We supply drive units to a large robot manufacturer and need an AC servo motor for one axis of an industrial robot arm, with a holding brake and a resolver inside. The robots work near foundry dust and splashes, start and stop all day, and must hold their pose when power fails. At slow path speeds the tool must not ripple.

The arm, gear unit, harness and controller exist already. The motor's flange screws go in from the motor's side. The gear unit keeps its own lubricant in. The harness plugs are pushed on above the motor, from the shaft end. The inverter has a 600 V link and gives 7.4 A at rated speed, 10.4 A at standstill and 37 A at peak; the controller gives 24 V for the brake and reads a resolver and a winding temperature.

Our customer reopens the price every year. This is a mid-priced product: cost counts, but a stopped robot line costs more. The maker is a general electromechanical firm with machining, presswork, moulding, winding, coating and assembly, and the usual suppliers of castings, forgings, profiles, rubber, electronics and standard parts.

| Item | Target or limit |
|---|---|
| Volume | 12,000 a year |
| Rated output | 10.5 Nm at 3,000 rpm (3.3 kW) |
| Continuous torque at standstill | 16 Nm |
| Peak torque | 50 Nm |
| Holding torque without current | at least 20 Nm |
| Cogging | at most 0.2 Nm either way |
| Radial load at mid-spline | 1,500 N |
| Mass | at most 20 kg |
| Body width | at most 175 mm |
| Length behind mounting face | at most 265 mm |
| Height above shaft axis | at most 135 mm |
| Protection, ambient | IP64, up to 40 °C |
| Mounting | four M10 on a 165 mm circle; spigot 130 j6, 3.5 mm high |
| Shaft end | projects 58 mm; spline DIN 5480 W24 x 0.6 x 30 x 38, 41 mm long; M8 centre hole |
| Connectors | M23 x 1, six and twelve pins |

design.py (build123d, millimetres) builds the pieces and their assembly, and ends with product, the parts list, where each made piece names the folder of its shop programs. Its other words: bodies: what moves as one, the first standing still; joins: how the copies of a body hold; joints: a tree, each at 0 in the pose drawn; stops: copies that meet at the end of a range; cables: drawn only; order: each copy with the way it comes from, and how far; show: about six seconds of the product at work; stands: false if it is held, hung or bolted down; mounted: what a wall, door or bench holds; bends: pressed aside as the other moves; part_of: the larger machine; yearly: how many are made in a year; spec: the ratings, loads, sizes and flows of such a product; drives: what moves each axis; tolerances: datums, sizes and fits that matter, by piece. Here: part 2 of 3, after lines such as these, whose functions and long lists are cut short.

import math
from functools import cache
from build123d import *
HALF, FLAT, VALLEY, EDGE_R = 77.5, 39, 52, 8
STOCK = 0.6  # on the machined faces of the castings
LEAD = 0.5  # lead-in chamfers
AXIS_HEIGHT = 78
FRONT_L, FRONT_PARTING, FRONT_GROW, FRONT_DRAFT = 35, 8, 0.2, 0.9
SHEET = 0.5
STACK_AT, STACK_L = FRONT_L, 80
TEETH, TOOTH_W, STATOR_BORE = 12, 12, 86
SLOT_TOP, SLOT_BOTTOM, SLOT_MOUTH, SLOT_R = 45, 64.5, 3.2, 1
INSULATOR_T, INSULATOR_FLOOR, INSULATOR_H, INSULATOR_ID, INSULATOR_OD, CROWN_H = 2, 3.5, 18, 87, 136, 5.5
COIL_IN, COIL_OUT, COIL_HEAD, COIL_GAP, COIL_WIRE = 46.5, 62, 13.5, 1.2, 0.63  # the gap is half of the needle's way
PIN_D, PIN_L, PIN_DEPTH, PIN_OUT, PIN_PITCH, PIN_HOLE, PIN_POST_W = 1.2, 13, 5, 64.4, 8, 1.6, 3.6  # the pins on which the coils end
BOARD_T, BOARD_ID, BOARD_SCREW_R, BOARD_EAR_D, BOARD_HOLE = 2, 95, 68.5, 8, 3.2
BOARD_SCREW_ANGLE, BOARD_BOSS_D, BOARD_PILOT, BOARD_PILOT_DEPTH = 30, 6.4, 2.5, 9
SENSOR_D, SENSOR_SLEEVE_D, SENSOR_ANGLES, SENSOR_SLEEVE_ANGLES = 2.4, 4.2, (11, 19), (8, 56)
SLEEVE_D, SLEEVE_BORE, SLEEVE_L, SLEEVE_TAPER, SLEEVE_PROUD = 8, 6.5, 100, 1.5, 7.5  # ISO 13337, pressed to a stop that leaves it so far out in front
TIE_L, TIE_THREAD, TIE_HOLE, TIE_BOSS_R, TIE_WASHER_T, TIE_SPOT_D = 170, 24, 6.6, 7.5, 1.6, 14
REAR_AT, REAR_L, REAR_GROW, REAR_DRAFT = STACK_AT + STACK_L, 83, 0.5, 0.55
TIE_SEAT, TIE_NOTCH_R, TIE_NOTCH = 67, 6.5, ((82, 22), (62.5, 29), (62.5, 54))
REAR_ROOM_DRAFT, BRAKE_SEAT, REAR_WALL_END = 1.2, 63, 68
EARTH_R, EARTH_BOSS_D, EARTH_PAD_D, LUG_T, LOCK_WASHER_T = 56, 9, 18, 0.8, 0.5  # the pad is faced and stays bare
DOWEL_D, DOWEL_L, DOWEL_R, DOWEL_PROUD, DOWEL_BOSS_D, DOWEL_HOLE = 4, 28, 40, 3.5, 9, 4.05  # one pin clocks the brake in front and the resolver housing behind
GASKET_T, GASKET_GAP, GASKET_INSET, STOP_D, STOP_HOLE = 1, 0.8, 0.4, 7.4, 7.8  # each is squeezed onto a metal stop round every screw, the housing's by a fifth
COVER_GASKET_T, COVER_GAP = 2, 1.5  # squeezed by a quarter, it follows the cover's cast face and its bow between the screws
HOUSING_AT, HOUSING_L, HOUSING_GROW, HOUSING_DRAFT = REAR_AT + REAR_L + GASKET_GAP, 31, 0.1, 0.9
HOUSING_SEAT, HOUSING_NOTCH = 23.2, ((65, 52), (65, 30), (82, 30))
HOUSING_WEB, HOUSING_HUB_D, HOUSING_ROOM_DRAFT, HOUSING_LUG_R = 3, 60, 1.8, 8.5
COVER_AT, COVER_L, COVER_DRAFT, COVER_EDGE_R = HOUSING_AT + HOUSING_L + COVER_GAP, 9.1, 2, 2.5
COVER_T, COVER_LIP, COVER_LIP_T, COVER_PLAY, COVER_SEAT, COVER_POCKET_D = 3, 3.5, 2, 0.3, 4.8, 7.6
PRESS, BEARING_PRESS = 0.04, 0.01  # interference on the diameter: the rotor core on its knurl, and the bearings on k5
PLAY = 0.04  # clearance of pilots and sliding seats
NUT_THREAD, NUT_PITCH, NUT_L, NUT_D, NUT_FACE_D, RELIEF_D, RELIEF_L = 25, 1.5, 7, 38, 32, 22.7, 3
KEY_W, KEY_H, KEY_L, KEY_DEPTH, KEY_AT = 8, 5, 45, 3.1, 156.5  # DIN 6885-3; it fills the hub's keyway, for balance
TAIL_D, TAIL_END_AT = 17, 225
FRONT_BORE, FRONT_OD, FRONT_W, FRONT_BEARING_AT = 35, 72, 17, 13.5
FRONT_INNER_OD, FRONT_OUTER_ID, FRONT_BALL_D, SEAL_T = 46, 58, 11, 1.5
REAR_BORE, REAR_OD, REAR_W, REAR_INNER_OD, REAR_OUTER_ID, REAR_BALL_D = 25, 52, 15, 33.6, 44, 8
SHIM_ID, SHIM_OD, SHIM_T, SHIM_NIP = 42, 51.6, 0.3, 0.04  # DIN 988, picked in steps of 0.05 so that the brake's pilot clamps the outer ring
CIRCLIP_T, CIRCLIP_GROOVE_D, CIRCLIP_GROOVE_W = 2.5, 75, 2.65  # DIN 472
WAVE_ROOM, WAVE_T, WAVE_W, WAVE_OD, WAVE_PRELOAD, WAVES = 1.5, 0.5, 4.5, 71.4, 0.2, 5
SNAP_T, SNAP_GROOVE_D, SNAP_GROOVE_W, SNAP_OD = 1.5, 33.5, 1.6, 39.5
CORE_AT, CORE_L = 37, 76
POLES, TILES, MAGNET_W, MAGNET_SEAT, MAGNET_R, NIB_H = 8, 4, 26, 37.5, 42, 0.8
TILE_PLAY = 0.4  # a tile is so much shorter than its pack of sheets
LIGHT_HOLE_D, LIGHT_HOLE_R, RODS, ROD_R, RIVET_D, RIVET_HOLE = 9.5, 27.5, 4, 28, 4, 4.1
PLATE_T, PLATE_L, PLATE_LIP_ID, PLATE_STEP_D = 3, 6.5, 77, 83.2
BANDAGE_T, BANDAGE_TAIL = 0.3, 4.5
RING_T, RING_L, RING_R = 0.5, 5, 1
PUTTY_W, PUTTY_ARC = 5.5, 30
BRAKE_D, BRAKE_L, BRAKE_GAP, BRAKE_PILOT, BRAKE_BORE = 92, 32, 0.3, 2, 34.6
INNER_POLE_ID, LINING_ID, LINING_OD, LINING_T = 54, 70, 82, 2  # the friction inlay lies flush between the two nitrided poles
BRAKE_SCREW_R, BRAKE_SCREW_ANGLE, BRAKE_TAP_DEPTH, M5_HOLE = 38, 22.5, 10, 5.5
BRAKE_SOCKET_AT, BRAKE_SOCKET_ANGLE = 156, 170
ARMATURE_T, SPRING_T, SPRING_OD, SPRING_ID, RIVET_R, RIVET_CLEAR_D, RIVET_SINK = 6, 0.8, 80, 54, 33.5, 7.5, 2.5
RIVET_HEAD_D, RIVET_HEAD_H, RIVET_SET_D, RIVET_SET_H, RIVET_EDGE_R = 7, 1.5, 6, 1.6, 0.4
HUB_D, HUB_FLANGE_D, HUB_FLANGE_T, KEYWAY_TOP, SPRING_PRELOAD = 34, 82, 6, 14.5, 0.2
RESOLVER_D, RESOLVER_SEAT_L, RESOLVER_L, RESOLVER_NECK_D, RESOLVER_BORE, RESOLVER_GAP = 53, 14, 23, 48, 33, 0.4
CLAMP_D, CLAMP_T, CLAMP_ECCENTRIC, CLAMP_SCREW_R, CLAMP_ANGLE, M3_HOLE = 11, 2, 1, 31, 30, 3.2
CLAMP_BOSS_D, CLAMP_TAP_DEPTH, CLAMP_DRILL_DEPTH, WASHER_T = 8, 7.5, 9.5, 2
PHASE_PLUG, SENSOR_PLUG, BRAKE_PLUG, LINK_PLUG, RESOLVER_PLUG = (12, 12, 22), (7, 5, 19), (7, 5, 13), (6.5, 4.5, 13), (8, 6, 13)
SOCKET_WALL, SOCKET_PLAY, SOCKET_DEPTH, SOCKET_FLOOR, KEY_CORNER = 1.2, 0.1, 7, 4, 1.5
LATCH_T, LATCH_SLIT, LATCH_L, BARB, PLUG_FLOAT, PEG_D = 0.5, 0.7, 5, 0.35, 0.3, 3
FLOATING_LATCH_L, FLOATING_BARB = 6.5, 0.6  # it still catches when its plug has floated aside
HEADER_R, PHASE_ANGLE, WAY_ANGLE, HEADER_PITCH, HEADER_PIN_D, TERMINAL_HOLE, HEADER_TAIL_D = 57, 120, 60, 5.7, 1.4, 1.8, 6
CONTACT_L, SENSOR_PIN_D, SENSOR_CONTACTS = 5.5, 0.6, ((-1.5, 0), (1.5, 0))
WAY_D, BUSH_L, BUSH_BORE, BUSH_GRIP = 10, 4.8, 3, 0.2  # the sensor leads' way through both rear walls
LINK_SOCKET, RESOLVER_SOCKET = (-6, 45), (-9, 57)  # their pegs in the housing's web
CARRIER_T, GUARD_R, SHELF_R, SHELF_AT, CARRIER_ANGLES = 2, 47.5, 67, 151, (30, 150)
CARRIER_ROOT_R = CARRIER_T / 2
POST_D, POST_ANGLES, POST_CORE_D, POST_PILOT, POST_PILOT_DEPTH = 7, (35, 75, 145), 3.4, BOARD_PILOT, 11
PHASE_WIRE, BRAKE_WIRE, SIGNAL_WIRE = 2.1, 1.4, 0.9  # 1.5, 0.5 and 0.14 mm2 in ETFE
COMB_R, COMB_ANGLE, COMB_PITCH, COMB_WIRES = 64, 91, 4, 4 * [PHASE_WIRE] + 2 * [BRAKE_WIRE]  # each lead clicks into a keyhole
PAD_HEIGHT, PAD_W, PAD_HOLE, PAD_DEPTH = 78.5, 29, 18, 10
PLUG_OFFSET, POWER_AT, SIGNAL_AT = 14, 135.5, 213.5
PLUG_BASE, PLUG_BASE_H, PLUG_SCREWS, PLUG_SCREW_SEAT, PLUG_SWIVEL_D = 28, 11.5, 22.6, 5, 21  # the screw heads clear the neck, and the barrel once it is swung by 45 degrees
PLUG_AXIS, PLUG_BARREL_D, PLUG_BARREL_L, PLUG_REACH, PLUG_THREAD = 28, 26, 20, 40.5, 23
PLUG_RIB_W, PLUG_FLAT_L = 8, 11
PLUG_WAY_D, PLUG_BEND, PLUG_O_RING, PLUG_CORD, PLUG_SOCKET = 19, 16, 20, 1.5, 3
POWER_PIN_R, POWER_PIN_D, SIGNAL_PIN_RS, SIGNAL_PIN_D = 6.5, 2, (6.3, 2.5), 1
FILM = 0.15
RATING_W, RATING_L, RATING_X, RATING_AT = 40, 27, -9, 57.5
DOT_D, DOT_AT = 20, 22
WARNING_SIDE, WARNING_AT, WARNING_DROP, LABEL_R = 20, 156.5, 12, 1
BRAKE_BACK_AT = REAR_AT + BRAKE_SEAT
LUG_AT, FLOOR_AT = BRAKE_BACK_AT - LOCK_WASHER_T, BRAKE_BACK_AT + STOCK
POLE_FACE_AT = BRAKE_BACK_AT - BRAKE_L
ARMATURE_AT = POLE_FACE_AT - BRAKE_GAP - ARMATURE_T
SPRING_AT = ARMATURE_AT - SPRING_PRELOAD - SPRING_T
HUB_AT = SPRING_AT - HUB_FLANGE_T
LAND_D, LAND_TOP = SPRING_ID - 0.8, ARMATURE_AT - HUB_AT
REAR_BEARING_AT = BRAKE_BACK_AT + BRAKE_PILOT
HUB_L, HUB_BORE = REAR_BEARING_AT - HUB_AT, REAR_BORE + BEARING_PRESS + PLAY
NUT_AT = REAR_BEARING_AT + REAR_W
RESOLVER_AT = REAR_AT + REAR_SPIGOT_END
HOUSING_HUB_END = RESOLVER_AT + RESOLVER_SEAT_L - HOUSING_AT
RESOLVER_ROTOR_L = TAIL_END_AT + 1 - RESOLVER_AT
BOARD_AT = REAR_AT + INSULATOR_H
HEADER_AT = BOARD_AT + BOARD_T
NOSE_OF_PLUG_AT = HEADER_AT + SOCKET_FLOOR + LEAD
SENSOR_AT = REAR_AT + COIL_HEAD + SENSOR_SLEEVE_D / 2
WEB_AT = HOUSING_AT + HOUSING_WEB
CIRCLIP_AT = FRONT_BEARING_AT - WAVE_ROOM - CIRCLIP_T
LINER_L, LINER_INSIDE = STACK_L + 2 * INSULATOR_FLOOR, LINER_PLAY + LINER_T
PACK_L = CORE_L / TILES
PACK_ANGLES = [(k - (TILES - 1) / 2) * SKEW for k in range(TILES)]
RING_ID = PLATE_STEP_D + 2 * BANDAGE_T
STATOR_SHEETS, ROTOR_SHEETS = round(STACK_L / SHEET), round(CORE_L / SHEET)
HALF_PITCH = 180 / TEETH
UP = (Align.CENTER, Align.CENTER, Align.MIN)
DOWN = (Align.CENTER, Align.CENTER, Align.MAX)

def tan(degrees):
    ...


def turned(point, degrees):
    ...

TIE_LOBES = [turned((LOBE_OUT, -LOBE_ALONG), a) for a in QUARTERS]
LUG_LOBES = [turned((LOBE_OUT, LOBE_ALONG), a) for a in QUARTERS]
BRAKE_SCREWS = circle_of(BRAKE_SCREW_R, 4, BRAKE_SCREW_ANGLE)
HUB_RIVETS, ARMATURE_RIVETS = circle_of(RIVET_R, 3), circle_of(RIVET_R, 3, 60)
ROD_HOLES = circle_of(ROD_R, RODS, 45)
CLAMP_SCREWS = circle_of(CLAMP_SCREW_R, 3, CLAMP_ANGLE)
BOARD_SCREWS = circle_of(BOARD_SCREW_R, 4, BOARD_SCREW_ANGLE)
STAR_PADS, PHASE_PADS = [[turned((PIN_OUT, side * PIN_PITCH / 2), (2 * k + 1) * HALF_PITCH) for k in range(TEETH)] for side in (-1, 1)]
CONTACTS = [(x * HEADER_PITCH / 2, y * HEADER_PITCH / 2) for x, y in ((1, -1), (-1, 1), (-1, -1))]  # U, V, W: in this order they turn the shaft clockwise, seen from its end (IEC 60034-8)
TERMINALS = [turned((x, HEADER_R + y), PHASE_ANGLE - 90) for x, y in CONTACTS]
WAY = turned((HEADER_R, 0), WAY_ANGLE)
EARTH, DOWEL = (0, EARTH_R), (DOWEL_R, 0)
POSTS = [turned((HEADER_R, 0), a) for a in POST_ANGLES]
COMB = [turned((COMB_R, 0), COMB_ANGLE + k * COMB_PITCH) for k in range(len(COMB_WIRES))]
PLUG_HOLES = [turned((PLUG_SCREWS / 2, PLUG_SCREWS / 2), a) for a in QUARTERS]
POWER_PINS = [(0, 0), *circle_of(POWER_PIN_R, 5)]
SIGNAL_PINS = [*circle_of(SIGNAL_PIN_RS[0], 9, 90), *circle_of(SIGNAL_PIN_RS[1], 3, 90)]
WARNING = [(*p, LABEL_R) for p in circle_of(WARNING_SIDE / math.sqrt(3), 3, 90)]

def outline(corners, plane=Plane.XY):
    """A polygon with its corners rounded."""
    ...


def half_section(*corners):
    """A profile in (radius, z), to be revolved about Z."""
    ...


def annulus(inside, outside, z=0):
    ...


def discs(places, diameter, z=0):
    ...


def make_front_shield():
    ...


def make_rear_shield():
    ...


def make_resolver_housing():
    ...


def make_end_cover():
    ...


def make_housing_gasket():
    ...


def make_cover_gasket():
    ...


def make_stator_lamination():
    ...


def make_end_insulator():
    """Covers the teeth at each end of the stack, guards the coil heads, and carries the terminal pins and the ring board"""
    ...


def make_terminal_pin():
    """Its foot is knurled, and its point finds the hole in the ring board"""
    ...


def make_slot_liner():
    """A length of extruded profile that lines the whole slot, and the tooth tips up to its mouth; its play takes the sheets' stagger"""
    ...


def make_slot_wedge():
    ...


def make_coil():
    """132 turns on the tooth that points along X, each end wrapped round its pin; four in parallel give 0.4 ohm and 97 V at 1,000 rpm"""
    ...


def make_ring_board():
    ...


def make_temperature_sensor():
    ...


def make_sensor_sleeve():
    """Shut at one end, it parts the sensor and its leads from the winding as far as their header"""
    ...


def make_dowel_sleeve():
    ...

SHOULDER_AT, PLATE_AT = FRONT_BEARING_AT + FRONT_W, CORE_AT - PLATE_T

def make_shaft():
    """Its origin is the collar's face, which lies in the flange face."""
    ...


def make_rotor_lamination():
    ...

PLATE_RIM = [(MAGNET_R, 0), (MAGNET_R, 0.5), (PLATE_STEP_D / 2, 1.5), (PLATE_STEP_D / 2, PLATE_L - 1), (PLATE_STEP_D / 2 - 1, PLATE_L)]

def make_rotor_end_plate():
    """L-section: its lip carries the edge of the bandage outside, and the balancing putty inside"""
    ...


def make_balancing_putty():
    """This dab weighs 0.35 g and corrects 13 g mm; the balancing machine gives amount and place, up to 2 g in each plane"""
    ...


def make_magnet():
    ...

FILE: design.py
def make_bandage():
    end = [*PLATE_RIM[1:3], (PLATE_STEP_D / 2, BANDAGE_TAIL)]
    inside = [(r, -z) for r, z in end[::-1]] + [(r, CORE_L + z) for r, z in end]
    with BuildPart() as bandage:
        revolve(half_section(*inside, *[(r + BANDAGE_T, z) for r, z in inside[::-1]]), Axis.Z)
    return bandage.part


def make_bandage_ring():
    """A drawn angle ring, its flange on z = 0"""
    inside, outside = RING_ID / 2, RING_ID / 2 + RING_T
    with BuildPart() as ring:
        revolve(half_section((PLATE_LIP_ID / 2, 0), (outside, 0, RING_R + RING_T), (outside, RING_L), (inside, RING_L), (inside, RING_T, RING_R), (PLATE_LIP_ID / 2, RING_T)), Axis.Z)
    return ring.part


# ---- Brake

def make_brake_body():
    """Poles, magnets and potted coil, with the pole faces on z = 0. Its bore guides it over the hub, and its pilot clamps the rear bearing"""
    bore, pilot, back = BRAKE_BORE / 2, (REAR_OD - PLAY) / 2, BRAKE_L + BRAKE_PILOT
    with BuildPart() as body:
        revolve(half_section((bore, 2), (bore + 1, 1), (INNER_POLE_ID / 2, 1), (INNER_POLE_ID / 2, 0), (BRAKE_D / 2, 0), (BRAKE_D / 2, BRAKE_L), (pilot, BRAKE_L, 0.4),
                             (pilot, back - LEAD), (pilot - LEAD, back), (REAR_OUTER_ID / 2, back), (bore, back - 2)), Axis.Z)
        extrude(annulus(LINING_ID, LINING_OD), LINING_T, dir=(0, 0, 1), mode=Mode.SUBTRACT)
        extrude(discs(BRAKE_SCREWS, 5, BRAKE_L), BRAKE_TAP_DEPTH, dir=(0, 0, -1), mode=Mode.SUBTRACT)
        with Locations((*DOWEL, BRAKE_L)):
            CounterSinkHole(DOWEL_D / 2 + 0.1, DOWEL_D / 2 + 0.1 + LEAD, DOWEL_PROUD + 2, 90)
        with Locations(BRAKE_SOCKET):
            add(socket(BRAKE_PLUG, latched=True))
    return body.part


def make_brake_lining():
    return plain_ring(LINING_ID, LINING_OD, LINING_T)


def make_brake_armature():
    """Spring side on z = 0"""
    with BuildPart() as plate:
        extrude(annulus(HUB_D + 0.2, BRAKE_D), ARMATURE_T, dir=(0, 0, 1))
        chamfer(plate.edges().filter_by(GeomType.CIRCLE), LEAD)
        extrude(discs(HUB_RIVETS, RIVET_CLEAR_D), ARMATURE_T, dir=(0, 0, 1), mode=Mode.SUBTRACT)
        with Locations(Plane.XY.offset(ARMATURE_T)), Locations(*ARMATURE_RIVETS):
            CounterBoreHole(RIVET_HOLE / 2, RIVET_CLEAR_D / 2, RIVET_SINK)
    return plate.part


def make_brake_spring():
    with BuildPart() as spring:
        extrude(annulus(SPRING_ID, SPRING_OD), SPRING_T, dir=(0, 0, 1))
        extrude(discs(HUB_RIVETS + ARMATURE_RIVETS, RIVET_HOLE), SPRING_T, dir=(0, 0, 1), mode=Mode.SUBTRACT)
    return spring.part


def make_brake_hub():
    """Its sleeve reaches back to the bearing's inner ring. Its land centres the spring, and stops the armature while the spring still pulls"""
    bore, sleeve = HUB_BORE / 2, HUB_D / 2
    with BuildPart() as hub:
        revolve(half_section((bore, LEAD), (bore + LEAD, 0), (HUB_FLANGE_D / 2, 0), (HUB_FLANGE_D / 2, HUB_FLANGE_T), (LAND_D / 2, HUB_FLANGE_T, 0.4), (LAND_D / 2, LAND_TOP),
                             (sleeve, LAND_TOP, 0.8), (sleeve, HUB_L - LEAD), (sleeve - LEAD, HUB_L), (bore + LEAD, HUB_L), (bore, HUB_L - LEAD)), Axis.Z)
        Box(KEYWAY_TOP, KEY_W, HUB_L, align=(Align.MIN, Align.CENTER, Align.MIN), mode=Mode.SUBTRACT)
        extrude(discs(HUB_RIVETS, RIVET_HOLE), HUB_FLANGE_T, dir=(0, 0, 1), mode=Mode.SUBTRACT)
        extrude(discs(HUB_RIVETS, RIVET_CLEAR_D), RIVET_SINK, dir=(0, 0, 1), mode=Mode.SUBTRACT)
        extrude(discs(ARMATURE_RIVETS, RIVET_CLEAR_D), HUB_FLANGE_T, dir=(0, 0, 1), mode=Mode.SUBTRACT)
    return hub.part


RIVET_GRIP = ARMATURE_T - RIVET_SINK + SPRING_T
RIVET_HEAD = [(RIVET_D / 2, 0), (RIVET_HEAD_D / 2, 0), (RIVET_HEAD_D / 2, RIVET_HEAD_H, RIVET_EDGE_R), (0, RIVET_HEAD_H)]


def make_brake_rivet():
    """As set: its flat head bears on the spring at z = 0"""
    end = -RIVET_GRIP - RIVET_SET_H
    with BuildPart() as pin:
        revolve(half_section((0, end), (RIVET_SET_D / 2, end, RIVET_EDGE_R), (RIVET_SET_D / 2, -RIVET_GRIP), (RIVET_D / 2, -RIVET_GRIP), *RIVET_HEAD), Axis.Z)
    return pin.part


# ---- Plugs, sockets and their carrier

def keyed(width, depth, grow=0, z=0):
    """A plug's section: one corner is cut off, so that it fits one way only."""
    x, y = width / 2 + grow, depth / 2 + grow
    return outline([(x, y - KEY_CORNER), (x - KEY_CORNER, y), (-x, y), (-x, -y), (x, -y)], Plane.XY.offset(z))


def plug(size, floating=False):
    """Nose on z = 0. Two latches catch in its socket; those of a floating plug catch in the carrier's shelf, against two ears"""
    width, depth, length = size
    arm, reach = (FLOATING_LATCH_L, FLOATING_BARB + PLUG_FLOAT) if floating else (LATCH_L, BARB + SOCKET_PLAY)
    side, core = width / 2, width / 2 - LATCH_T - LATCH_SLIT
    catch = SHELF_AT - NOSE_OF_PLUG_AT if floating else SOCKET_DEPTH - SOCKET_WALL
    slit = [(core, catch - arm), (side - LATCH_T, catch - arm), (side - LATCH_T, catch), (side, catch), (side, catch + LEAD), (core, catch + LEAD)]
    with BuildPart() as housing:
        extrude(keyed(width, depth), length, dir=(0, 0, 1))
        chamfer(housing.edges().group_by(Axis.Z)[0], LEAD)
        for way in (-1, 1):
            extrude(half_section(*[(way * x, z) for x, z in slit]), depth / 2, both=True, mode=Mode.SUBTRACT)
            extrude(half_section((way * side, catch - 2.5), (way * (side + reach), catch - LEAD), (way * (side + reach), catch), (way * side, catch)), depth / 2 - KEY_CORNER, both=True)
        if floating:
            with Locations((0, 0, catch + CARRIER_T)):
                Box(width + 3, depth - 2 * KEY_CORNER, CARRIER_T, align=UP)
    return housing.part


def socket(size, latched=False):
    """Stands on z = 0; its mouth is a funnel"""
    width, depth, _ = size
    grow, mouth = SOCKET_PLAY + SOCKET_WALL, SOCKET_FLOOR + SOCKET_DEPTH
    with BuildPart() as housing:
        Box(width + 2 * grow, depth + 2 * grow, mouth, align=UP)
        extrude(keyed(width, depth, SOCKET_PLAY, SOCKET_FLOOR), SOCKET_DEPTH, dir=(0, 0, 1), mode=Mode.SUBTRACT)
        chamfer(housing.faces().sort_by(Axis.Z)[-1].inner_wires()[0].edges(), LEAD if latched else 0.9)
        if latched:
            with Locations((0, 0, mouth - SOCKET_WALL)):
                Box(width + 2 * grow, depth - 2 * KEY_CORNER + 0.4, 3, align=DOWN, mode=Mode.SUBTRACT)
    return housing.part


def make_phase_header():
    with BuildPart() as header:
        add(socket(PHASE_PLUG))
        extrude(discs(CONTACTS, HEADER_PIN_D, SOCKET_FLOOR + CONTACT_L), SOCKET_FLOOR + CONTACT_L + BOARD_T + LEAD, dir=(0, 0, -1))
    return header.part


def make_sensor_header():
    """Its contacts are crimped to the sensor's leads, and touch no copper of the board"""
    with BuildPart() as header:
        add(socket(SENSOR_PLUG))
        extrude(discs(SENSOR_CONTACTS, SENSOR_PIN_D, SOCKET_FLOOR), CONTACT_L, dir=(0, 0, 1))
        Cylinder(HEADER_TAIL_D / 2 + PRESS, BOARD_T, align=DOWN)
    return header.part


def floating_plug(size, contacts, pin_d):
    """Its contacts grip the header's pins"""
    with BuildPart() as housing:
        add(plug(size, floating=True))
        with Locations(Plane.XY.rotated((180, 0, 0))), Locations(*[(x, -y) for x, y in contacts]):
            CounterSinkHole(pin_d / 2, pin_d / 2 + PLUG_FLOAT, SOCKET_DEPTH - 1, 90)
    return housing.part


def socket_axis(size):
    """The height of a lying socket's axis."""
    return size[1] / 2 + SOCKET_PLAY + SOCKET_WALL


def lying(size):
    """Puts a socket on its side over its peg, with its mouth toward +X."""
    return Plane((-SOCKET_FLOOR, 0, socket_axis(size)), x_dir=(0, 1, 0), z_dir=(1, 0, 0)).location


def pegged_socket(size):
    with BuildPart() as housing:
        with Locations(lying(size)):
            add(socket(size, latched=True))
        Cylinder(PEG_D / 2 + PRESS, HOUSING_WEB, align=DOWN)
    return housing.part


BRAKE_SOCKET = Rot(0, 0, BRAKE_SOCKET_ANGLE) * Plane((BRAKE_D / 2 - 2, 0, BRAKE_SOCKET_AT - POLE_FACE_AT), x_dir=(0, 1, 0), z_dir=(1, 0, 0)).location


def post_roots(carrier):
    """The edges in which posts and ribs meet the shelf."""
    at_a_post = lambda p: abs(p.Z - CARRIER_T) < 0.01 and any(math.dist((p.X, p.Y), post) < POST_D for post in POSTS)
    return carrier.edges().filter_by(lambda edge: at_a_post(edge @ 0) and at_a_post(edge @ 1))


def make_lead_carrier():
    """The front of its shelf lies on z = 0, and its posts stand on the rear shield's floor"""
    front, foot, (start, end) = HEADER_AT + 1 - SHELF_AT, FLOOR_AT - SHELF_AT, CARRIER_ANGLES
    guard, lean = GUARD_R + CARRIER_T, 0.3
    with BuildPart() as carrier:
        revolve(half_section((GUARD_R + lean, front), (guard - lean, front), (guard, 0, 0.8), (SHELF_R, 0), (SHELF_R, CARRIER_T), (guard, CARRIER_T, 0.8),
                             (guard - lean, foot - 2), (GUARD_R + lean, foot - 2), (GUARD_R, 0)), Axis.Z)
        sector = outline([(0, 0), turned((2 * HALF, 0), start), (0, 2 * HALF), turned((2 * HALF, 0), end)])
        extrude(sector, foot, both=True, taper=0.6, mode=Mode.INTERSECT)
        extrude(discs(POSTS, POST_D), foot, dir=(0, 0, 1), taper=0.8)
        with BuildSketch():
            for angle in POST_ANGLES:
                with Locations(turned(((guard + HEADER_R) / 2 - 1, 0), angle)):
                    Rectangle(HEADER_R - guard, CARRIER_T, rotation=angle)
        extrude(amount=foot - 4, taper=0.6)
        fillet(post_roots(carrier.part), CARRIER_ROOT_R)
        extrude(discs(POSTS, POST_CORE_D), foot - POST_PILOT_DEPTH, dir=(0, 0, 1), taper=1, mode=Mode.SUBTRACT)
        extrude(discs(POSTS, POST_PILOT, foot), POST_PILOT_DEPTH, dir=(0, 0, -1), taper=0.6, mode=Mode.SUBTRACT)
        with BuildSketch():
            for (width, depth, _), angle in ((PHASE_PLUG, PHASE_ANGLE), (SENSOR_PLUG, WAY_ANGLE)):
                with Locations(Rot(0, 0, angle - 90) * Pos(0, HEADER_R)):
                    add(keyed(width, depth, PLUG_FLOAT))
            for k, wire in enumerate(COMB_WIRES):
                with Locations(Rot(0, 0, COMB_ANGLE + k * COMB_PITCH) * Pos(COMB_R, 0)):
                    Circle(wire / 2 + 0.1)
                    Rectangle(SHELF_R - GUARD_R, wire - 0.2, align=(Align.MIN, Align.CENTER))
        extrude(amount=CARRIER_T, mode=Mode.SUBTRACT)
    return carrier.part


def make_lead_bush():
    """It is slit, and opens to go round the leads"""
    with BuildPart() as bush:
        extrude(annulus(BUSH_BORE, WAY_D + BUSH_GRIP), BUSH_L, dir=(0, 0, -1))
        extrude(annulus(BUSH_BORE, WAY_D + 2), 1.5, dir=(0, 0, 1))
    return bush.part


# ---- Resolver

def make_resolver_stator():
    with BuildPart() as stator:
        extrude(annulus(RESOLVER_BORE, RESOLVER_D - PLAY), RESOLVER_SEAT_L, dir=(0, 0, 1))
        chamfer(stator.edges().filter_by(GeomType.CIRCLE).group_by(Axis.Z)[0], LEAD)
        extrude(annulus(RESOLVER_BORE, RESOLVER_NECK_D), RESOLVER_L, dir=(0, 0, 1))
    return stator.part


def make_resolver_rotor():
    with BuildPart() as rotor:
        extrude(annulus(TAIL_D, RESOLVER_BORE - 2 * RESOLVER_GAP), RESOLVER_ROTOR_L, dir=(0, 0, 1))
        chamfer(rotor.edges().filter_by(GeomType.CIRCLE), LEAD)
    return rotor.part


def make_resolver_clamp():
    with BuildPart() as clamp:
        with BuildSketch():
            with Locations((-CLAMP_ECCENTRIC, 0)):
                Circle(CLAMP_D / 2)
            Circle(M3_HOLE / 2, mode=Mode.SUBTRACT)
        extrude(amount=CLAMP_T)
    return clamp.part


# ---- Receptacles: they stand on z = 0 and face -Y

def mouth_plane(distance):
    return Plane((0, -distance, PLUG_AXIS), x_dir=(1, 0, 0), z_dir=(0, -1, 0))


def make_receptacle_base():
    """The square flange, in which the elbow can be turned."""
    with BuildPart() as base:
        revolve(half_section((PAD_HOLE / 2, 0), (PLUG_BASE, 0), (PLUG_BASE, PLUG_SCREW_SEAT), (PLUG_BASE / 2 + 2.5, PLUG_SCREW_SEAT), (PLUG_THREAD / 2 + 0.5, PLUG_BASE_H),
                             (PLUG_SWIVEL_D / 2, PLUG_BASE_H), (PLUG_SWIVEL_D / 2, PLUG_SCREW_SEAT), (PAD_HOLE / 2, PLUG_SCREW_SEAT)), Axis.Z)
        with BuildSketch():
            RectangleRounded(PLUG_BASE, PLUG_BASE, 2.5)
        extrude(amount=PLUG_BASE_H, mode=Mode.INTERSECT)
        with Locations((0, 0, PLUG_BASE_H)), Locations(*PLUG_HOLES):
            CounterBoreHole(M3_HOLE / 2, 3, PLUG_BASE_H - PLUG_SCREW_SEAT)
        extrude(annulus(PLUG_O_RING - 0.6, PLUG_O_RING + 2 * PLUG_CORD + 0.6), 0.8 * PLUG_CORD, dir=(0, 0, 1), mode=Mode.SUBTRACT)
    return base.part


def make_receptacle_elbow():
    barrel, neck = PLUG_BARREL_D / 2, PLUG_THREAD / 2
    with BuildPart() as head:
        with BuildSketch(mouth_plane(PLUG_BARREL_L)):
            Circle(barrel)
        extrude(amount=-PLUG_BARREL_L - barrel)
        chamfer(head.edges().sort_by(Axis.Y)[0], 0.6)
        extrude(outline([(-barrel - 0.2, -PLUG_REACH), (barrel + 0.2, -PLUG_REACH), (barrel + 0.2, barrel - 0.5, barrel - 2), (-barrel - 0.2, barrel - 0.5, barrel - 2)]),
                PLUG_AXIS + barrel - 0.3, dir=(0, 0, 1), mode=Mode.INTERSECT)
    with BuildPart() as spine:
        with Locations((0, barrel / 2 + 0.5, PLUG_AXIS - barrel)):
            Box(barrel - 2, barrel, PLUG_BARREL_D - 1.5, align=UP)
        fillet(spine.edges(), 2.5)
    with BuildPart() as rib:
        with BuildSketch(Plane.XY.offset(PLUG_AXIS + barrel)), Locations((0, (barrel - PLUG_BARREL_L) / 2 - 0.3)):
            RectangleRounded(PLUG_RIB_W, PLUG_BARREL_L + barrel - 2, 2.5)
        extrude(amount=-2.5, taper=-15)
    with BuildPart() as elbow:
        revolve(half_section((0, PLUG_SCREW_SEAT), (PLUG_SWIVEL_D / 2, PLUG_SCREW_SEAT), (PLUG_SWIVEL_D / 2, PLUG_BASE_H), (neck, PLUG_BASE_H), (neck + 0.5, PLUG_BASE_H + 0.5),
                             (neck + 0.5, PLUG_AXIS), (0, PLUG_AXIS)), Axis.Z)
        add([head.part, spine.part, rib.part])
        with Locations(*[(side * (barrel + 0.5), 2 - PLUG_BARREL_L, PLUG_AXIS) for side in (-1, 1)]):
            Box(2, PLUG_FLAT_L, barrel, align=(Align.CENTER, Align.MIN, Align.CENTER), mode=Mode.SUBTRACT)  # a flat on each cheek
        extrude(annulus(2.5, 4.5, PLUG_AXIS + barrel - 0.5).moved(Pos(0, 7)), 1, dir=(0, 0, 1), mode=Mode.SUBTRACT)
        # The way for the leads
        Cylinder(PLUG_WAY_D / 2 - 0.5, PLUG_AXIS - PLUG_BEND, align=UP, mode=Mode.SUBTRACT)
        revolve(discs([(0, 0)], PLUG_WAY_D - 0.5, PLUG_AXIS - PLUG_BEND), Axis((0, -PLUG_BEND, PLUG_AXIS - PLUG_BEND), (1, 0, 0)), 90, mode=Mode.SUBTRACT)
        with Locations(mouth_plane(PLUG_BEND)):
            Cylinder(PLUG_WAY_D / 2, PLUG_BARREL_L, align=UP, mode=Mode.SUBTRACT)
        with Locations(mouth_plane(PLUG_BARREL_L)):
            Hole(PLUG_SWIVEL_D / 2, PLUG_SOCKET)  # seat of the mouth
    return elbow.part


def make_receptacle_mouth():
    """The bright sleeve with its M23 x 1 thread and three quick-lock flats, along Z."""
    length, thread, bore = PLUG_REACH - PLUG_BARREL_L, PLUG_THREAD / 2, PLUG_WAY_D / 2
    with BuildPart() as mouth:
        revolve(half_section((bore, 0), (thread + 1, 0), (thread + 1, 2.5), (thread - 0.5, 2.5), (thread - 0.5, 3.2), (thread + 0.3, 3.6), (thread + 0.3, 5), (thread - 0.7, 5.4), (thread - 0.7, 6.2),
                             (thread, 7), (thread, 14), (thread - 0.8, 14.8), (thread - 0.8, length - 0.4), (thread - 1.2, length), (bore, length)), Axis.Z)
        extrude(annulus(PLUG_WAY_D, PLUG_SWIVEL_D), PLUG_SOCKET, dir=(0, 0, -1))
        with Locations((0, 0, 6.2)), PolarLocations(thread - 0.65, 3, 90):
            Box(2, 10, 9, align=(Align.MIN, Align.CENTER, Align.MIN), mode=Mode.SUBTRACT)
    return mouth.part


def contact_insert(pins, pin_d, skirt):
    """The insulator; skirt is how far its rim reaches, and a slot in the rim keys the plug."""
    with BuildPart() as insert:
        Cylinder(PLUG_WAY_D / 2, skirt, align=UP)
        with Locations((0, 0, skirt)):
            Hole(PLUG_WAY_D / 2 - 0.9, skirt - 9)
            Box(PLUG_WAY_D, 2, skirt - 9, align=(Align.MAX, Align.CENTER, Align.MAX), mode=Mode.SUBTRACT)
        extrude(discs(pins, pin_d), skirt, dir=(0, 0, 1), mode=Mode.SUBTRACT)
    return insert.part


def contact(pin_d, tip):
    """A pin with its crimp barrel behind the insert."""
    crimp = PLUG_BARREL_L - PLUG_BEND
    with BuildPart() as pin:
        revolve(half_section((0, -crimp), (pin_d / 2 + 0.4, -crimp), (pin_d / 2 + 0.4, 0), (pin_d / 2, 0), (pin_d / 2, tip, pin_d * 0.4), (0, tip)), Axis.Z)
    return pin.part


# ---- Labels

def film(sketch):
    with BuildPart() as label:
        extrude(sketch, FILM, dir=(0, 0, 1))
    return label.part


RATING = [(x * RATING_W / 2, y * RATING_L / 2, LABEL_R) for x, y in ((1, 1), (-1, 1), (-1, -1), (1, -1))]


def make_rating_label():
    return film(outline(RATING))


def make_red_dot():
    return film(discs([(0, 0)], DOT_D))


def make_warning_label():
    return film(outline(WARNING))


# ---- Standard parts

def cap_screw(d, length):
    """ISO 4762."""
    head, key = {3: (5.5, 2.5), 4: (7, 3), 5: (8.5, 4), 6: (10, 5)}[d]
    with BuildPart() as screw:
        revolve(half_section((0, -length), (0.39 * d, -length), (d / 2, 0.11 * d - length), (d / 2, 0), (head / 2, 0), (head / 2, 0.9 * d), (head / 2 - 0.1 * d, d), (0, d)), Axis.Z)
        with BuildSketch(Plane.XY.offset(d)):
            RegularPolygon(key / 2, 6, major_radius=False)
        extrude(amount=-0.55 * d, mode=Mode.SUBTRACT)
    return screw.part


def tapping_screw(d, length):
    with BuildPart() as screw:
        revolve(half_section((0, -length), (d / 4, -length), (d / 2, d / 2 - length), (d / 2, 0), (2.8, 0), (2.8, 2.3, 1.2), (0, 2.3)), Axis.Z)
        with Locations((0, 0, 2.3)), PolarLocations(0, 2, angular_range=180):
            Box(3, 0.7, 1.4, align=DOWN, mode=Mode.SUBTRACT)
    return screw.part


def rivet(grip):
    """A solid rivet as set."""
    with BuildPart() as pin:
        with BuildSketch(Plane.XZ):
            with BuildLine():
                Polyline((3.5, 0), (RIVET_D / 2, 0), (RIVET_D / 2, -grip), (3.5, -grip))
                RadiusArc((3.5, -grip), (0, -grip - 2.4), 3.75)
                Line((0, -grip - 2.4), (0, 2.4))
                RadiusArc((0, 2.4), (3.5, 0), 3.75)
            make_face()
        revolve(axis=Axis.Z)
    return pin.part


def plain_ring(inside, outside, length):
    with BuildPart() as ring:
        extrude(annulus(inside, outside), length, dir=(0, 0, 1))
    return ring.part

def sealed_bearing(bore, outside, width, inner_od, outer_id, ball, play=0):
    track, lip, rim = (bore + outside) / 4, inner_od / 2 + 0.05, outer_id / 2
    with BuildPart() as inner:
        extrude(annulus(bore, inner_od), width, dir=(0, 0, 1))
        chamfer(inner.edges().filter_by(GeomType.CIRCLE).group_by(SortBy.RADIUS)[0], LEAD)
        with Locations((0, 0, width / 2)):
            Torus(track, ball / 2 + PLAY, mode=Mode.SUBTRACT)
    with BuildPart() as outer:
        extrude(annulus(outer_id, outside - play), width, dir=(0, 0, 1))
        chamfer(outer.edges().filter_by(GeomType.CIRCLE).group_by(SortBy.RADIUS)[-1], 0.8)
        with Locations((0, 0, width / 2)):
            Torus(track, ball / 2)
    with BuildPart() as seal:
        revolve(half_section((lip, 0.5), (lip + 1.2, 0.5), (lip + 1.7, 0), (rim - 0.5, 0), (rim, 0.5), (rim, SEAL_T), (lip, SEAL_T)), Axis.Z)
    return inner.part, outer.part, seal.part


def make_dowel_pin():
    with BuildPart() as pin:
        Cylinder(DOWEL_D / 2, DOWEL_L, align=UP)
        chamfer(pin.edges().filter_by(GeomType.CIRCLE), 0.4)
    return pin.part


def make_contact_washer():
    """Its teeth bite into the lug and the casting; drawn flat"""
    with BuildPart() as washer:
        extrude(annulus(4.3, 8), LOCK_WASHER_T, dir=(0, 0, 1))
        with PolarLocations(4, 11):
            Box(2, 0.5, LOCK_WASHER_T, align=UP, mode=Mode.SUBTRACT)
    return washer.part


def make_circlip():
    lugs = [turned((FRONT_OD / 2 - 3.6, 0), 90 + a) for a in (-17, 17)]
    with BuildPart() as clip:
        with BuildSketch():
            Circle(CIRCLIP_GROOVE_D / 2)
            with Locations((0, 1.4)):
                Circle(CIRCLIP_GROOVE_D / 2 - 5, mode=Mode.SUBTRACT)
            add(discs(lugs, 8))
            Polygon((0, 0), turned((HALF, 0), 79), turned((HALF, 0), 101), align=None, mode=Mode.SUBTRACT)
            add(discs(lugs, 3), mode=Mode.SUBTRACT)
        extrude(amount=CIRCLIP_T)
    return clip.part


def make_snap_ring():
    with BuildPart() as ring:
        extrude(annulus(SNAP_GROOVE_D, SNAP_OD), SNAP_T, dir=(0, 0, 1))
        Box(SNAP_OD, 3, SNAP_T, align=(Align.MIN, Align.CENTER, Align.MIN), mode=Mode.SUBTRACT)
    return ring.part


def make_wave_spring():
    """Its free height of 3 gives 170 N, and outlasts the stack's 0.3 either way; drawn as fitted, just into the bearing"""
    rise = (WAVE_ROOM + WAVE_PRELOAD - WAVE_T) / 2
    rims = [Edge.make_spline([(*turned((r, 0), a), rise * (1 - math.cos(math.radians(WAVES * a)))) for a in range(5, 356, 5)]) for r in (WAVE_OD / 2 - WAVE_W, WAVE_OD / 2)]
    return Solid.extrude(Face.make_surface_from_curves(*rims), (0, 0, WAVE_T))


def make_locknut():
    with BuildPart() as nut:
        revolve(half_section((NUT_THREAD / 2, 0), (NUT_FACE_D / 2, 0), (NUT_D / 2, 1.7), (NUT_D / 2, NUT_L), (NUT_THREAD / 2, NUT_L)), Axis.Z)
        with PolarLocations(NUT_D / 2, 4):
            Box(4, 5, NUT_L, align=UP, mode=Mode.SUBTRACT)
    return nut.part


def make_key():
    with BuildPart() as key:
        with BuildSketch():
            SlotOverall(KEY_L, KEY_W)
        extrude(amount=KEY_H)
    return key.part


def make_earth_lug():
    with BuildPart() as lug:
        with BuildSketch():
            Circle(4)
            Rectangle(8, 4, align=(Align.MIN, Align.CENTER))
            Circle(4.3 / 2, mode=Mode.SUBTRACT)
        extrude(amount=LUG_T)
        with Locations((8, 0, 0)):
            Cylinder(2, 7, align=UP)
    return lug.part


def o_ring(bore, cord):
    with BuildPart() as ring:
        Torus((bore + cord) / 2, cord / 2)
    return ring.part


# ---- Places

MOTOR = Plane((0, 0, AXIS_HEIGHT), x_dir=(-1, 0, 0), z_dir=(0, 1, 0)).location
FORWARD = Rot(0, 180, 0)


def at(behind, place=(0, 0), angle=0):
    """A place across the motor, so far behind the flange face."""
    return MOTOR * Pos(*place, behind) * Rot(0, 0, angle)


def point(behind, place=(0, 0)):
    return [-place[0], behind, AXIS_HEIGHT + place[1]]


def header_place(behind, angle):
    return at(behind, angle=angle - 90) * Pos(0, HEADER_R)


def sheet_place(k):
    """A rotor sheet lies on the rods by its first set of holes in the outer packs, by its second in the inner ones; the two rear packs are turned over."""
    pack = k * TILES // ROTOR_SHEETS
    angle = PACK_ANGLES[pack] + 45 * (pack in (1, 2))
    return at(CORE_AT + k * SHEET, angle=angle) if pack < 2 else at(CORE_AT + (k + 1) * SHEET, angle=angle) * FORWARD


POWER = Pos(PLUG_OFFSET, POWER_AT, AXIS_HEIGHT + PAD_HEIGHT)
SIGNAL = Pos(-PLUG_OFFSET, SIGNAL_AT, AXIS_HEIGHT + PAD_HEIGHT)
MOUTH = mouth_plane(PLUG_BARREL_L).location
SLOT_ANGLES = [2 * HALF_PITCH * k for k in range(TEETH)]
POLE_ANGLES = [(k + 0.5) * 360 / POLES for k in range(POLES)]
ROD_GRIP = CORE_L + 2 * PLATE_T
RIVET_PLACES = [at(SPRING_AT + SPRING_T, p) for p in HUB_RIVETS] + [at(ARMATURE_AT - SPRING_T, p) * FORWARD for p in ARMATURE_RIVETS]
BUSH_PLACES = [at(REAR_AT + REAR_WALL_END, WAY), at(WEB_AT, WAY)]
SEATED = Pos(0, 0, SOCKET_FLOOR)
PHASE_PLUG_PLACE, SENSOR_PLUG_PLACE = header_place(NOSE_OF_PLUG_AT, PHASE_ANGLE), header_place(NOSE_OF_PLUG_AT, WAY_ANGLE)
BRAKE_PLUG_PLACE = at(POLE_FACE_AT) * BRAKE_SOCKET * SEATED
LINK_PLACE, RESOLVER_PLACE = at(WEB_AT, LINK_SOCKET), at(WEB_AT, RESOLVER_SOCKET, 180)
SIDEWAYS = Rot(0, 90, 0)
DOT_PLACE = Pos(0, DOT_AT, AXIS_HEIGHT + HALF + FRONT_GROW - (DOT_AT - FRONT_PARTING) * tan(FRONT_DRAFT)) * Rot(-FRONT_DRAFT, 0, 0)
WARNING_PLACE = Pos(HALF + REAR_GROW - (WARNING_AT - REAR_AT + STOCK) * tan(REAR_DRAFT), WARNING_AT, AXIS_HEIGHT - WARNING_DROP) * Rot(0, 0, REAR_DRAFT) * Plane.YZ.location

if __name__ == "__main__":
    stator_lamination, rotor_lamination, magnet = make_stator_lamination(), make_rotor_lamination(), make_magnet()
    insulator, liner, wedge, coil, sleeve = make_end_insulator(), make_slot_liner(), make_slot_wedge(), make_coil(), make_dowel_sleeve()
    end_plate, bandage_ring, putty, clamp = make_rotor_end_plate(), make_bandage_ring(), make_balancing_putty(), make_resolver_clamp()
    front_inner, front_outer, front_seal = sealed_bearing(FRONT_BORE, FRONT_OD, FRONT_W, FRONT_INNER_OD, FRONT_OUTER_ID, FRONT_BALL_D, PLAY / 2)
    rear_inner, rear_outer, rear_seal = sealed_bearing(REAR_BORE, REAR_OD, REAR_W, REAR_INNER_OD, REAR_OUTER_ID, REAR_BALL_D)
    elbow, mouth, power_pin, signal_pin = make_receptacle_elbow(), make_receptacle_mouth(), contact(POWER_PIN_D, 18.5), contact(SIGNAL_PIN_D, 15)
    tie_screw, m5x12, m4x35, m4x16, m3x8 = [cap_screw(*size) for size in ((6, TIE_L), (5, 12), (4, 35), (4, 16), (3, 8))]
    board_screw, carrier_screw, rod, brake_rivet = tapping_screw(2.9, 9.5), tapping_screw(2.9, 13), rivet(ROD_GRIP), make_brake_rivet()
    plug_base, plug_seal, m3x10, lead_bush = make_receptacle_base(), o_ring(PLUG_O_RING, PLUG_CORD), cap_screw(3, 10), make_lead_bush()
    tie_washer, terminal_pin = plain_ring(6.4, 12, TIE_WASHER_T), make_terminal_pin()
    assembly = Compound(children=[
        at(0) * make_front_shield(),  # Front shield-1
        at(REAR_AT) * make_rear_shield(),  # Rear shield-1
        at(HOUSING_AT) * make_resolver_housing(),  # Resolver housing-1
        at(COVER_AT) * make_end_cover(),  # End cover-1
        at(HOUSING_AT - (GASKET_GAP + GASKET_T) / 2) * make_housing_gasket(),  # Housing gasket-1
        at(COVER_AT - (COVER_GAP + COVER_GASKET_T) / 2) * make_cover_gasket(),  # Cover gasket-1
        *[at(REAR_AT + TIE_SEAT, p) * tie_washer for p in TIE_LOBES],  # Tie washer
        *[at(REAR_AT + TIE_SEAT + TIE_WASHER_T, p) * tie_screw for p in TIE_LOBES],  # Tie screw
        at(BRAKE_BACK_AT - DOWEL_PROUD, DOWEL) * make_dowel_pin(),  # Dowel pin-1
        *[at(HOUSING_AT + HOUSING_SEAT, p) * m4x35 for p in LUG_LOBES],  # Housing screw
        *[at(COVER_AT + COVER_SEAT, p) * m4x16 for p in TIE_LOBES],  # Cover screw
        *[at(STACK_AT + k * SHEET) * stator_lamination for k in range(STATOR_SHEETS)],  # Stator lamination
        *[at(STACK_AT - SLEEVE_PROUD, p) * sleeve for p in TIE_LOBES],  # Dowel sleeve
        at(STACK_AT, angle=2 * BOARD_SCREW_ANGLE) * FORWARD * insulator,  # End insulator-1
        at(REAR_AT) * insulator,  # End insulator-2
        *[at(STACK_AT - INSULATOR_FLOOR, angle=a) * liner for a in SLOT_ANGLES],  # Slot liner
        *[at(STACK_AT + STACK_L / 2, angle=a) * Pos(SLOT_TOP + LINER_INSIDE, 0) * Plane.YZ.location * wedge for a in SLOT_ANGLES],  # Slot wedge
        *[at(STACK_AT, angle=a + HALF_PITCH) * coil for a in SLOT_ANGLES],  # Coil
        *[at(REAR_AT + COIL_HEAD - PIN_DEPTH, p) * terminal_pin for p in STAR_PADS + PHASE_PADS],  # Terminal pin
        at(SENSOR_AT) * make_temperature_sensor(),  # Temperature sensor-1
        at(SENSOR_AT) * make_sensor_sleeve(),  # Sensor sleeve-1
        at(BOARD_AT) * make_ring_board(),  # Ring board-1
        *[at(HEADER_AT, p) * board_screw for p in BOARD_SCREWS],  # Board screw
        header_place(HEADER_AT, PHASE_ANGLE) * make_phase_header(),  # Phase header-1
        header_place(HEADER_AT, WAY_ANGLE) * make_sensor_header(),  # Sensor header-1
        at(SHELF_AT) * make_lead_carrier(),  # Lead carrier-1
        *[at(REAR_AT + REAR_WALL_END, p) * carrier_screw for p in POSTS],  # Carrier screw
        PHASE_PLUG_PLACE * floating_plug(PHASE_PLUG, CONTACTS, HEADER_PIN_D),  # Phase plug-1
        SENSOR_PLUG_PLACE * floating_plug(SENSOR_PLUG, SENSOR_CONTACTS, SENSOR_PIN_D),  # Sensor plug-1
        BRAKE_PLUG_PLACE * plug(BRAKE_PLUG),  # Brake plug-1
        LINK_PLACE * pegged_socket(LINK_PLUG),  # Link socket-1
        LINK_PLACE * lying(LINK_PLUG) * SEATED * plug(LINK_PLUG),  # Link plug-1
        RESOLVER_PLACE * pegged_socket(RESOLVER_PLUG),  # Resolver socket-1
        RESOLVER_PLACE * lying(RESOLVER_PLUG) * SEATED * plug(RESOLVER_PLUG),  # Resolver plug-1
        at(LUG_AT, EARTH) * make_contact_washer(),  # Contact washer-1
        at(LUG_AT, EARTH) * FORWARD * make_earth_lug(),  # Earth lug-1
        at(LUG_AT - LUG_T, EARTH) * FORWARD * plain_ring(4.3, 9, LOCK_WASHER_T),  # Earth washer-1
        at(LUG_AT - LUG_T - LOCK_WASHER_T, EARTH) * FORWARD * cap_screw(4, 10),  # Earth screw-1
        at(0) * make_shaft(),  # Shaft-1
        *[sheet_place(k) * rotor_lamination for k in range(ROTOR_SHEETS)],  # Rotor lamination
        at(CORE_AT) * FORWARD * end_plate,  # Rotor end plate-1
        at(CORE_AT + CORE_L) * end_plate,  # Rotor end plate-2
        *[at(PLATE_AT + ROD_GRIP, p) * rod for p in ROD_HOLES],  # Tie rod
        *[at(CORE_AT + k * PACK_L + TILE_PLAY / 2, angle=a + skew) * magnet for a in POLE_ANGLES for k, skew in enumerate(PACK_ANGLES)],  # Magnet
        at(CORE_AT) * make_bandage(),  # Bandage-1
        at(CORE_AT - PLATE_L - RING_T) * bandage_ring,  # Bandage ring-1
        at(CORE_AT + CORE_L + PLATE_L + RING_T) * FORWARD * bandage_ring,  # Bandage ring-2
        at(CORE_AT, angle=PUTTY_ARC / 2) * FORWARD * putty,  # Balancing putty-1
        at(CORE_AT + CORE_L, angle=-PUTTY_ARC / 2) * putty,  # Balancing putty-2
        at(FRONT_BEARING_AT) * front_inner,  # Front bearing inner ring-1
        at(FRONT_BEARING_AT) * front_outer,  # Front bearing outer ring-1
        at(FRONT_BEARING_AT + LEAD) * front_seal,  # Front bearing seal-1
        at(SHOULDER_AT - LEAD) * FORWARD * front_seal,  # Front bearing seal-2
        at(FRONT_BEARING_AT - SNAP_T, angle=-20) * make_snap_ring(),  # Snap ring-1
        at(CIRCLIP_AT, angle=30) * make_circlip(),  # Circlip-1
        at(CIRCLIP_AT + CIRCLIP_T, angle=165) * make_wave_spring(),  # Wave spring-1
        at(REAR_BEARING_AT) * rear_inner,  # Rear bearing inner ring-1
        at(REAR_BEARING_AT) * rear_outer,  # Rear bearing outer ring-1
        at(REAR_BEARING_AT + LEAD) * rear_seal,  # Rear bearing seal-1
        at(NUT_AT - LEAD) * FORWARD * rear_seal,  # Rear bearing seal-2
        at(NUT_AT - SHIM_NIP / 2) * plain_ring(SHIM_ID, SHIM_OD, SHIM_T),  # Bearing shim-1
        at(NUT_AT) * make_locknut(),  # Locknut-1
        at(KEY_AT, (REAR_BORE / 2 - KEY_DEPTH, 0)) * SIDEWAYS * make_key(),  # Key-1
        at(HUB_AT) * make_brake_hub(),  # Brake hub-1
        at(SPRING_AT) * make_brake_spring(),  # Brake spring-1
        at(ARMATURE_AT) * make_brake_armature(),  # Brake armature-1
        *[place * brake_rivet for place in RIVET_PLACES],  # Brake rivet
        at(POLE_FACE_AT) * make_brake_body(),  # Brake body-1
        at(POLE_FACE_AT) * make_brake_lining(),  # Brake lining-1
        *[place * lead_bush for place in BUSH_PLACES],  # Lead bush
        *[at(REAR_AT + REAR_WALL_END, p) * m5x12 for p in BRAKE_SCREWS],  # Brake screw
        at(RESOLVER_AT) * make_resolver_stator(),  # Resolver stator-1
        at(RESOLVER_AT) * make_resolver_rotor(),  # Resolver rotor-1
        at(RESOLVER_AT + RESOLVER_ROTOR_L) * plain_ring(TIE_HOLE, 22, WASHER_T),  # Resolver washer-1
        at(RESOLVER_AT + RESOLVER_ROTOR_L + WASHER_T) * cap_screw(6, 16),  # Resolver screw-1
        *[at(HOUSING_AT + HOUSING_HUB_END, p, CLAMP_ANGLE + 120 * k) * clamp for k, p in enumerate(CLAMP_SCREWS)],  # Resolver clamp
        *[at(HOUSING_AT + HOUSING_HUB_END + CLAMP_T, p) * m3x8 for p in CLAMP_SCREWS],  # Clamp screw
        POWER * plug_base,  # Power base-1
        POWER * elbow,  # Power elbow-1
        POWER * MOUTH * mouth,  # Power mouth-1
        POWER * MOUTH * contact_insert(POWER_PINS, POWER_PIN_D, 20),  # Power insert-1
        *[POWER * MOUTH * Pos(*p) * power_pin for p in POWER_PINS],  # Power pin
        SIGNAL * plug_base,  # Signal base-1
        SIGNAL * elbow,  # Signal elbow-1
        SIGNAL * MOUTH * mouth,  # Signal mouth-1
        SIGNAL * MOUTH * contact_insert(SIGNAL_PINS, SIGNAL_PIN_D, 10),  # Signal insert-1
        *[SIGNAL * MOUTH * Pos(*p) * signal_pin for p in SIGNAL_PINS],  # Signal pin
        *[base * Pos(0, 0, 0.4 * PLUG_CORD) * plug_seal for base in (POWER, SIGNAL)],  # Receptacle O-ring
        *[base * Pos(*p, PLUG_SCREW_SEAT) * m3x10 for base in (POWER, SIGNAL) for p in PLUG_HOLES],  # Receptacle screw
        Pos(RATING_X, RATING_AT, AXIS_HEIGHT + HALF) * make_rating_label(),  # Rating label-1
        DOT_PLACE * make_red_dot(),  # Red dot-1
        WARNING_PLACE * make_warning_label(),  # Warning label-1
    ])

# ---- Leads

REARWARD, FRONTWARD, DOWNWARD = [0, 1, 0], [0, -1, 0], [0, 0, -1]


def passing(place, spot, heading):
    """A point of a lead and its heading there, both given in the coordinates of that place."""
    start = (place * Pos(*spot)).position
    return list(start), list(((place * Pos(*spot) * Pos(*heading)).position - start).normalized())


def around(behind, radius, angle, heading):
    """The same about the motor's axis; the heading is (outward, onward, rearward)."""
    return passing(at(behind, angle=angle), (radius, 0, 0), heading)


def lead(d, colour, *way):
    return {"d": d, "finish": f"{colour} plastic", "through": [["frame", p, heading] for p, heading in way]}


def from_pin(base, pin, hole):
    """From a pin's crimp barrel round the elbow, and down through that place in the wall's hole."""
    x, up = pin
    return [passing(base, (x, -PLUG_BEND, PLUG_AXIS + up), (0, 1, 0)), passing(base, (x, up, PLUG_AXIS - PLUG_BEND), (0, 0, -1)), passing(base, (*hole, -3), (0, 0, -1))]


def power_lead(k, colour, *way):
    """Through the k-th keyhole of the comb."""
    comb = [(point(SHELF_AT + behind, COMB[k]), REARWARD) for behind in (0, CARRIER_T)]
    return lead(COMB_WIRES[k], colour, *from_pin(POWER, POWER_PINS[POWER_ORDER[k]], POWER_HOLES[k]), *comb, *way)


def earth_lead():
    return power_lead(0, "green", (point(LUG_AT - 7, (-8, EARTH_R)), REARWARD))


def phase_lead(k, colour):
    """Its loop lets the plug be latched into the carrier outside the shield."""
    tail, comb = NOSE_OF_PLUG_AT + PHASE_PLUG[2], Vector(COMB[k + 1])
    across = Vector(TERMINALS[k]) - comb
    crest = passing(at(tail + across.length / 2), comb + across / 2, across)
    return power_lead(k + 1, colour, (point(tail, COMB[k + 1]), REARWARD), crest, (point(tail, TERMINALS[k]), FRONTWARD))


def brake_lead(k, colour):
    side = 3 * k - 1.5
    return power_lead(k + 4, colour, around(BRAKE_SOCKET_AT + 5 - side, SHELF_R, PHASE_ANGLE + 4, (0, 1, 0)), around(BRAKE_SOCKET_AT + 3 - side, SHELF_R - 2, 135, (0, 1, 0)),
                      around(BRAKE_SOCKET_AT - side, SHELF_R + 2, BRAKE_SOCKET_ANGLE - 10, (0, 1, 0)), passing(BRAKE_PLUG_PLACE, (side, 0, BRAKE_PLUG[2]), (0, 0, -1)))


def sensor_leads(side):
    """From the sensor to its header; from the carrier's plug to the link plug; from the link socket to the receptacle."""
    along, link = (0, 1, 0), LINK_PLACE * lying(LINK_PLUG)
    sleeve = [around(SENSOR_AT, HEADER_R + side, angle, along) for angle in (SENSOR_ANGLES[1], sum(SENSOR_SLEEVE_ANGLES) / 2, SENSOR_SLEEVE_ANGLES[1])]
    walls = [around(behind, HEADER_R + side, WAY_ANGLE, (0, 0, 1)) for behind in (NOSE_OF_PLUG_AT + SENSOR_PLUG[2], BRAKE_BACK_AT, WEB_AT + 3)]
    pin = SIGNAL_PINS[1 if side < 0 else 2]
    return [lead(SIGNAL_WIRE, "white", *sleeve, around(BOARD_AT, HEADER_R + side, WAY_ANGLE, (0, 2, 3))),
            lead(SIGNAL_WIRE, "white", *walls, passing(link, (2 * side + 2, 9, 31), (-0.3, 0, -1)), passing(link * SEATED, (2 * side, 0, LINK_PLUG[2]), (0, 0, -1))),
            lead(SIGNAL_WIRE, "white", *from_pin(SIGNAL, pin, pin), passing(link, (2 * side, 14, 0), (0, 0, -1)), passing(link, (2 * side, 7, -7), (0, -1, 0)), passing(link, (2 * side, 0, 0), (0, 0, 1)))]


def resolver_leads(k, colour):
    """From the receptacle to the socket, and from the plug to the resolver, in a loop that lets the resolver be turned to zero."""
    place, pin, cell = RESOLVER_PLACE * lying(RESOLVER_PLUG), SIGNAL_PINS[3 + k], (2 * (k % 3) - 2, 2 * (k // 3) - 1)
    behind, angle = RESOLVER_AT + RESOLVER_L - 4, 128 + 2.5 * k
    return [lead(SIGNAL_WIRE, colour, *from_pin(SIGNAL, pin, pin), passing(place, (*cell, 0), (0, 0, 1))),
            lead(SIGNAL_WIRE, colour, passing(place * SEATED, (*cell, RESOLVER_PLUG[2]), (0, 0, 1)), around(behind - 5, HEADER_R - k, angle, (-1, 0, 1)), around(behind, RESOLVER_NECK_D / 2, angle, (-1, 0, 0)))]


# Earth, U, V, W and the two brake leads: their pins, and their places in the rear half of the wall's hole, clear of the ring board
POWER_ORDER, POWER_HOLES = (0, 3, 2, 1, 4, 5), ((-4.5, 2), (-6, 4), (-2, 3), (0.5, 4.5), (3.5, 3), (6, 4))


def copies(name, count):
    return [f"{name}-{k + 1}" for k in range(count)]


def put(names, way, travel):
    return {"put": [names] if isinstance(names, str) else names, "from": way, "travel": travel}


def one_by_one(names, way, travel):
    return [put(name, way, travel) for name in names]


def packs(name, sheets, tiles=None):
    """The sheets of a stack are counted into packs first; a rotor pack gets its tiles, which slide in between the nibs."""
    size = len(sheets) // TILES
    return [{"group": f"{name} pack {k + 1}", "steps": one_by_one(sheets[k * size:(k + 1) * size], REARWARD, 1) + ([put(tiles[k::TILES], REARWARD, PACK_L)] if tiles else [])} for k in range(TILES)]


def stacked(name):
    return one_by_one([f"@{name} pack {k + 1}" for k in range(TILES)], REARWARD, 1)


def wound(names):
    return {"put": names, "in_place": "wound"}


def made(name, material, finish, **more):
    return {name: {"folder": name.lower().replace(" ", "_"), "material": material, "finish": finish, **more}}


def bought(name, sold_as, finish, material, **more):
    return {name: {"bought": sold_as, "finish": finish, "material": material, **more}}


def journal(radius, behind, limits):
    """A bearing seat's limits, counted from its diameter as drawn."""
    return {"at": [radius, 0, behind], "size": [round(limit - BEARING_PRESS, 3) for limit in limits]}


def receptacle_joins(base, elbow, mouth, insert, *pins):
    pairs = [(elbow, base), (mouth, elbow), (insert, mouth), *[(pin, insert) for pin in pins]]
    return [[*pair, "press"] for pair in pairs]


def receptacle_steps(parts, first):
    screws = [{"put": [f"Receptacle screw-{first + k}"], "path": [[0, 0, 10], [math.copysign(PLUG_BASE, x), 0, 0]]} for k, (x, y) in enumerate(PLUG_HOLES)]
    return [put(parts, UPWARD, 15), *screws]


def radial(angle):
    x, y = turned((1, 0), angle)
    return [-x, 0, y]


STATOR_STACK, ROTOR_STACK, MAGNETS = copies("Stator lamination", STATOR_SHEETS), copies("Rotor lamination", ROTOR_SHEETS), copies("Magnet", POLES * TILES)
COILS, LINERS, WEDGES = copies("Coil", TEETH), copies("Slot liner", TEETH), copies("Slot wedge", TEETH)
FRONT_BEARING, REAR_BEARING = [[f"{end} bearing inner ring-1", f"{end} bearing outer ring-1", *copies(f"{end} bearing seal", 2)] for end in ("Front", "Rear")]
POWER_PARTS = ["Power base-1", "Power elbow-1", "Power mouth-1", "Power insert-1", *copies("Power pin", len(POWER_PINS))]
SIGNAL_PARTS = ["Signal base-1", "Signal elbow-1", "Signal mouth-1", "Signal insert-1", *copies("Signal pin", len(SIGNAL_PINS))]
HUB_SIDE, ARMATURE_SIDE = copies("Brake rivet", 6)[:3], copies("Brake rivet", 6)[3:]
TERMINAL_PINS, PUTTY = copies("Terminal pin", 2 * TEETH), copies("Balancing putty", 2)
UPWARD = [0, 0, 1]
BLACK, CAST, NYLON = "#131315 paint", "aluminium A380", "PA6-GF30 V0"
SIX207, SIX205 = "deep groove ball bearing 6207-2RS 35x72x17", "deep groove ball bearing 6205-2RS 25x52x15"
RESOLVER, SENSOR = "brushless resolver size 21, 7 V 10 kHz", "KTY84-130 temperature sensor in a double aramid-polyester sleeve, reinforced insulation tested at 4 kV"
BRAKE = "permanent-magnet holding brake 92 mm, 22 Nm at least, 24 V 19 W, nitrided poles with friction inlay, armature on an inward hub"
POWER_NAME, SIGNAL_NAME = "M23 angled power receptacle, 6 pins, 630 V 28 A", "M23 angled signal receptacle, 12 pins"

product = {
    "name": "Robot axis AC servo motor with holding brake and resolver",
    "yearly": 12000,
    "part_of": "industrial robot arm",
    "stands": False,
    "mounted": ["Front shield-1"],
    "pieces": {
        **made("Front shield", CAST, "aluminium"),
        **made("Rear shield", CAST, BLACK),
        **made("Resolver housing", CAST, BLACK),
        **made("End cover", CAST, BLACK),
        **made("Housing gasket", "rubber FKM", "black rubber"),
        **made("Cover gasket", "rubber FKM", "black rubber"),
        **made("Stator lamination", "electrical steel M400-50A", BLACK),  # only the outside of the welded stack is painted
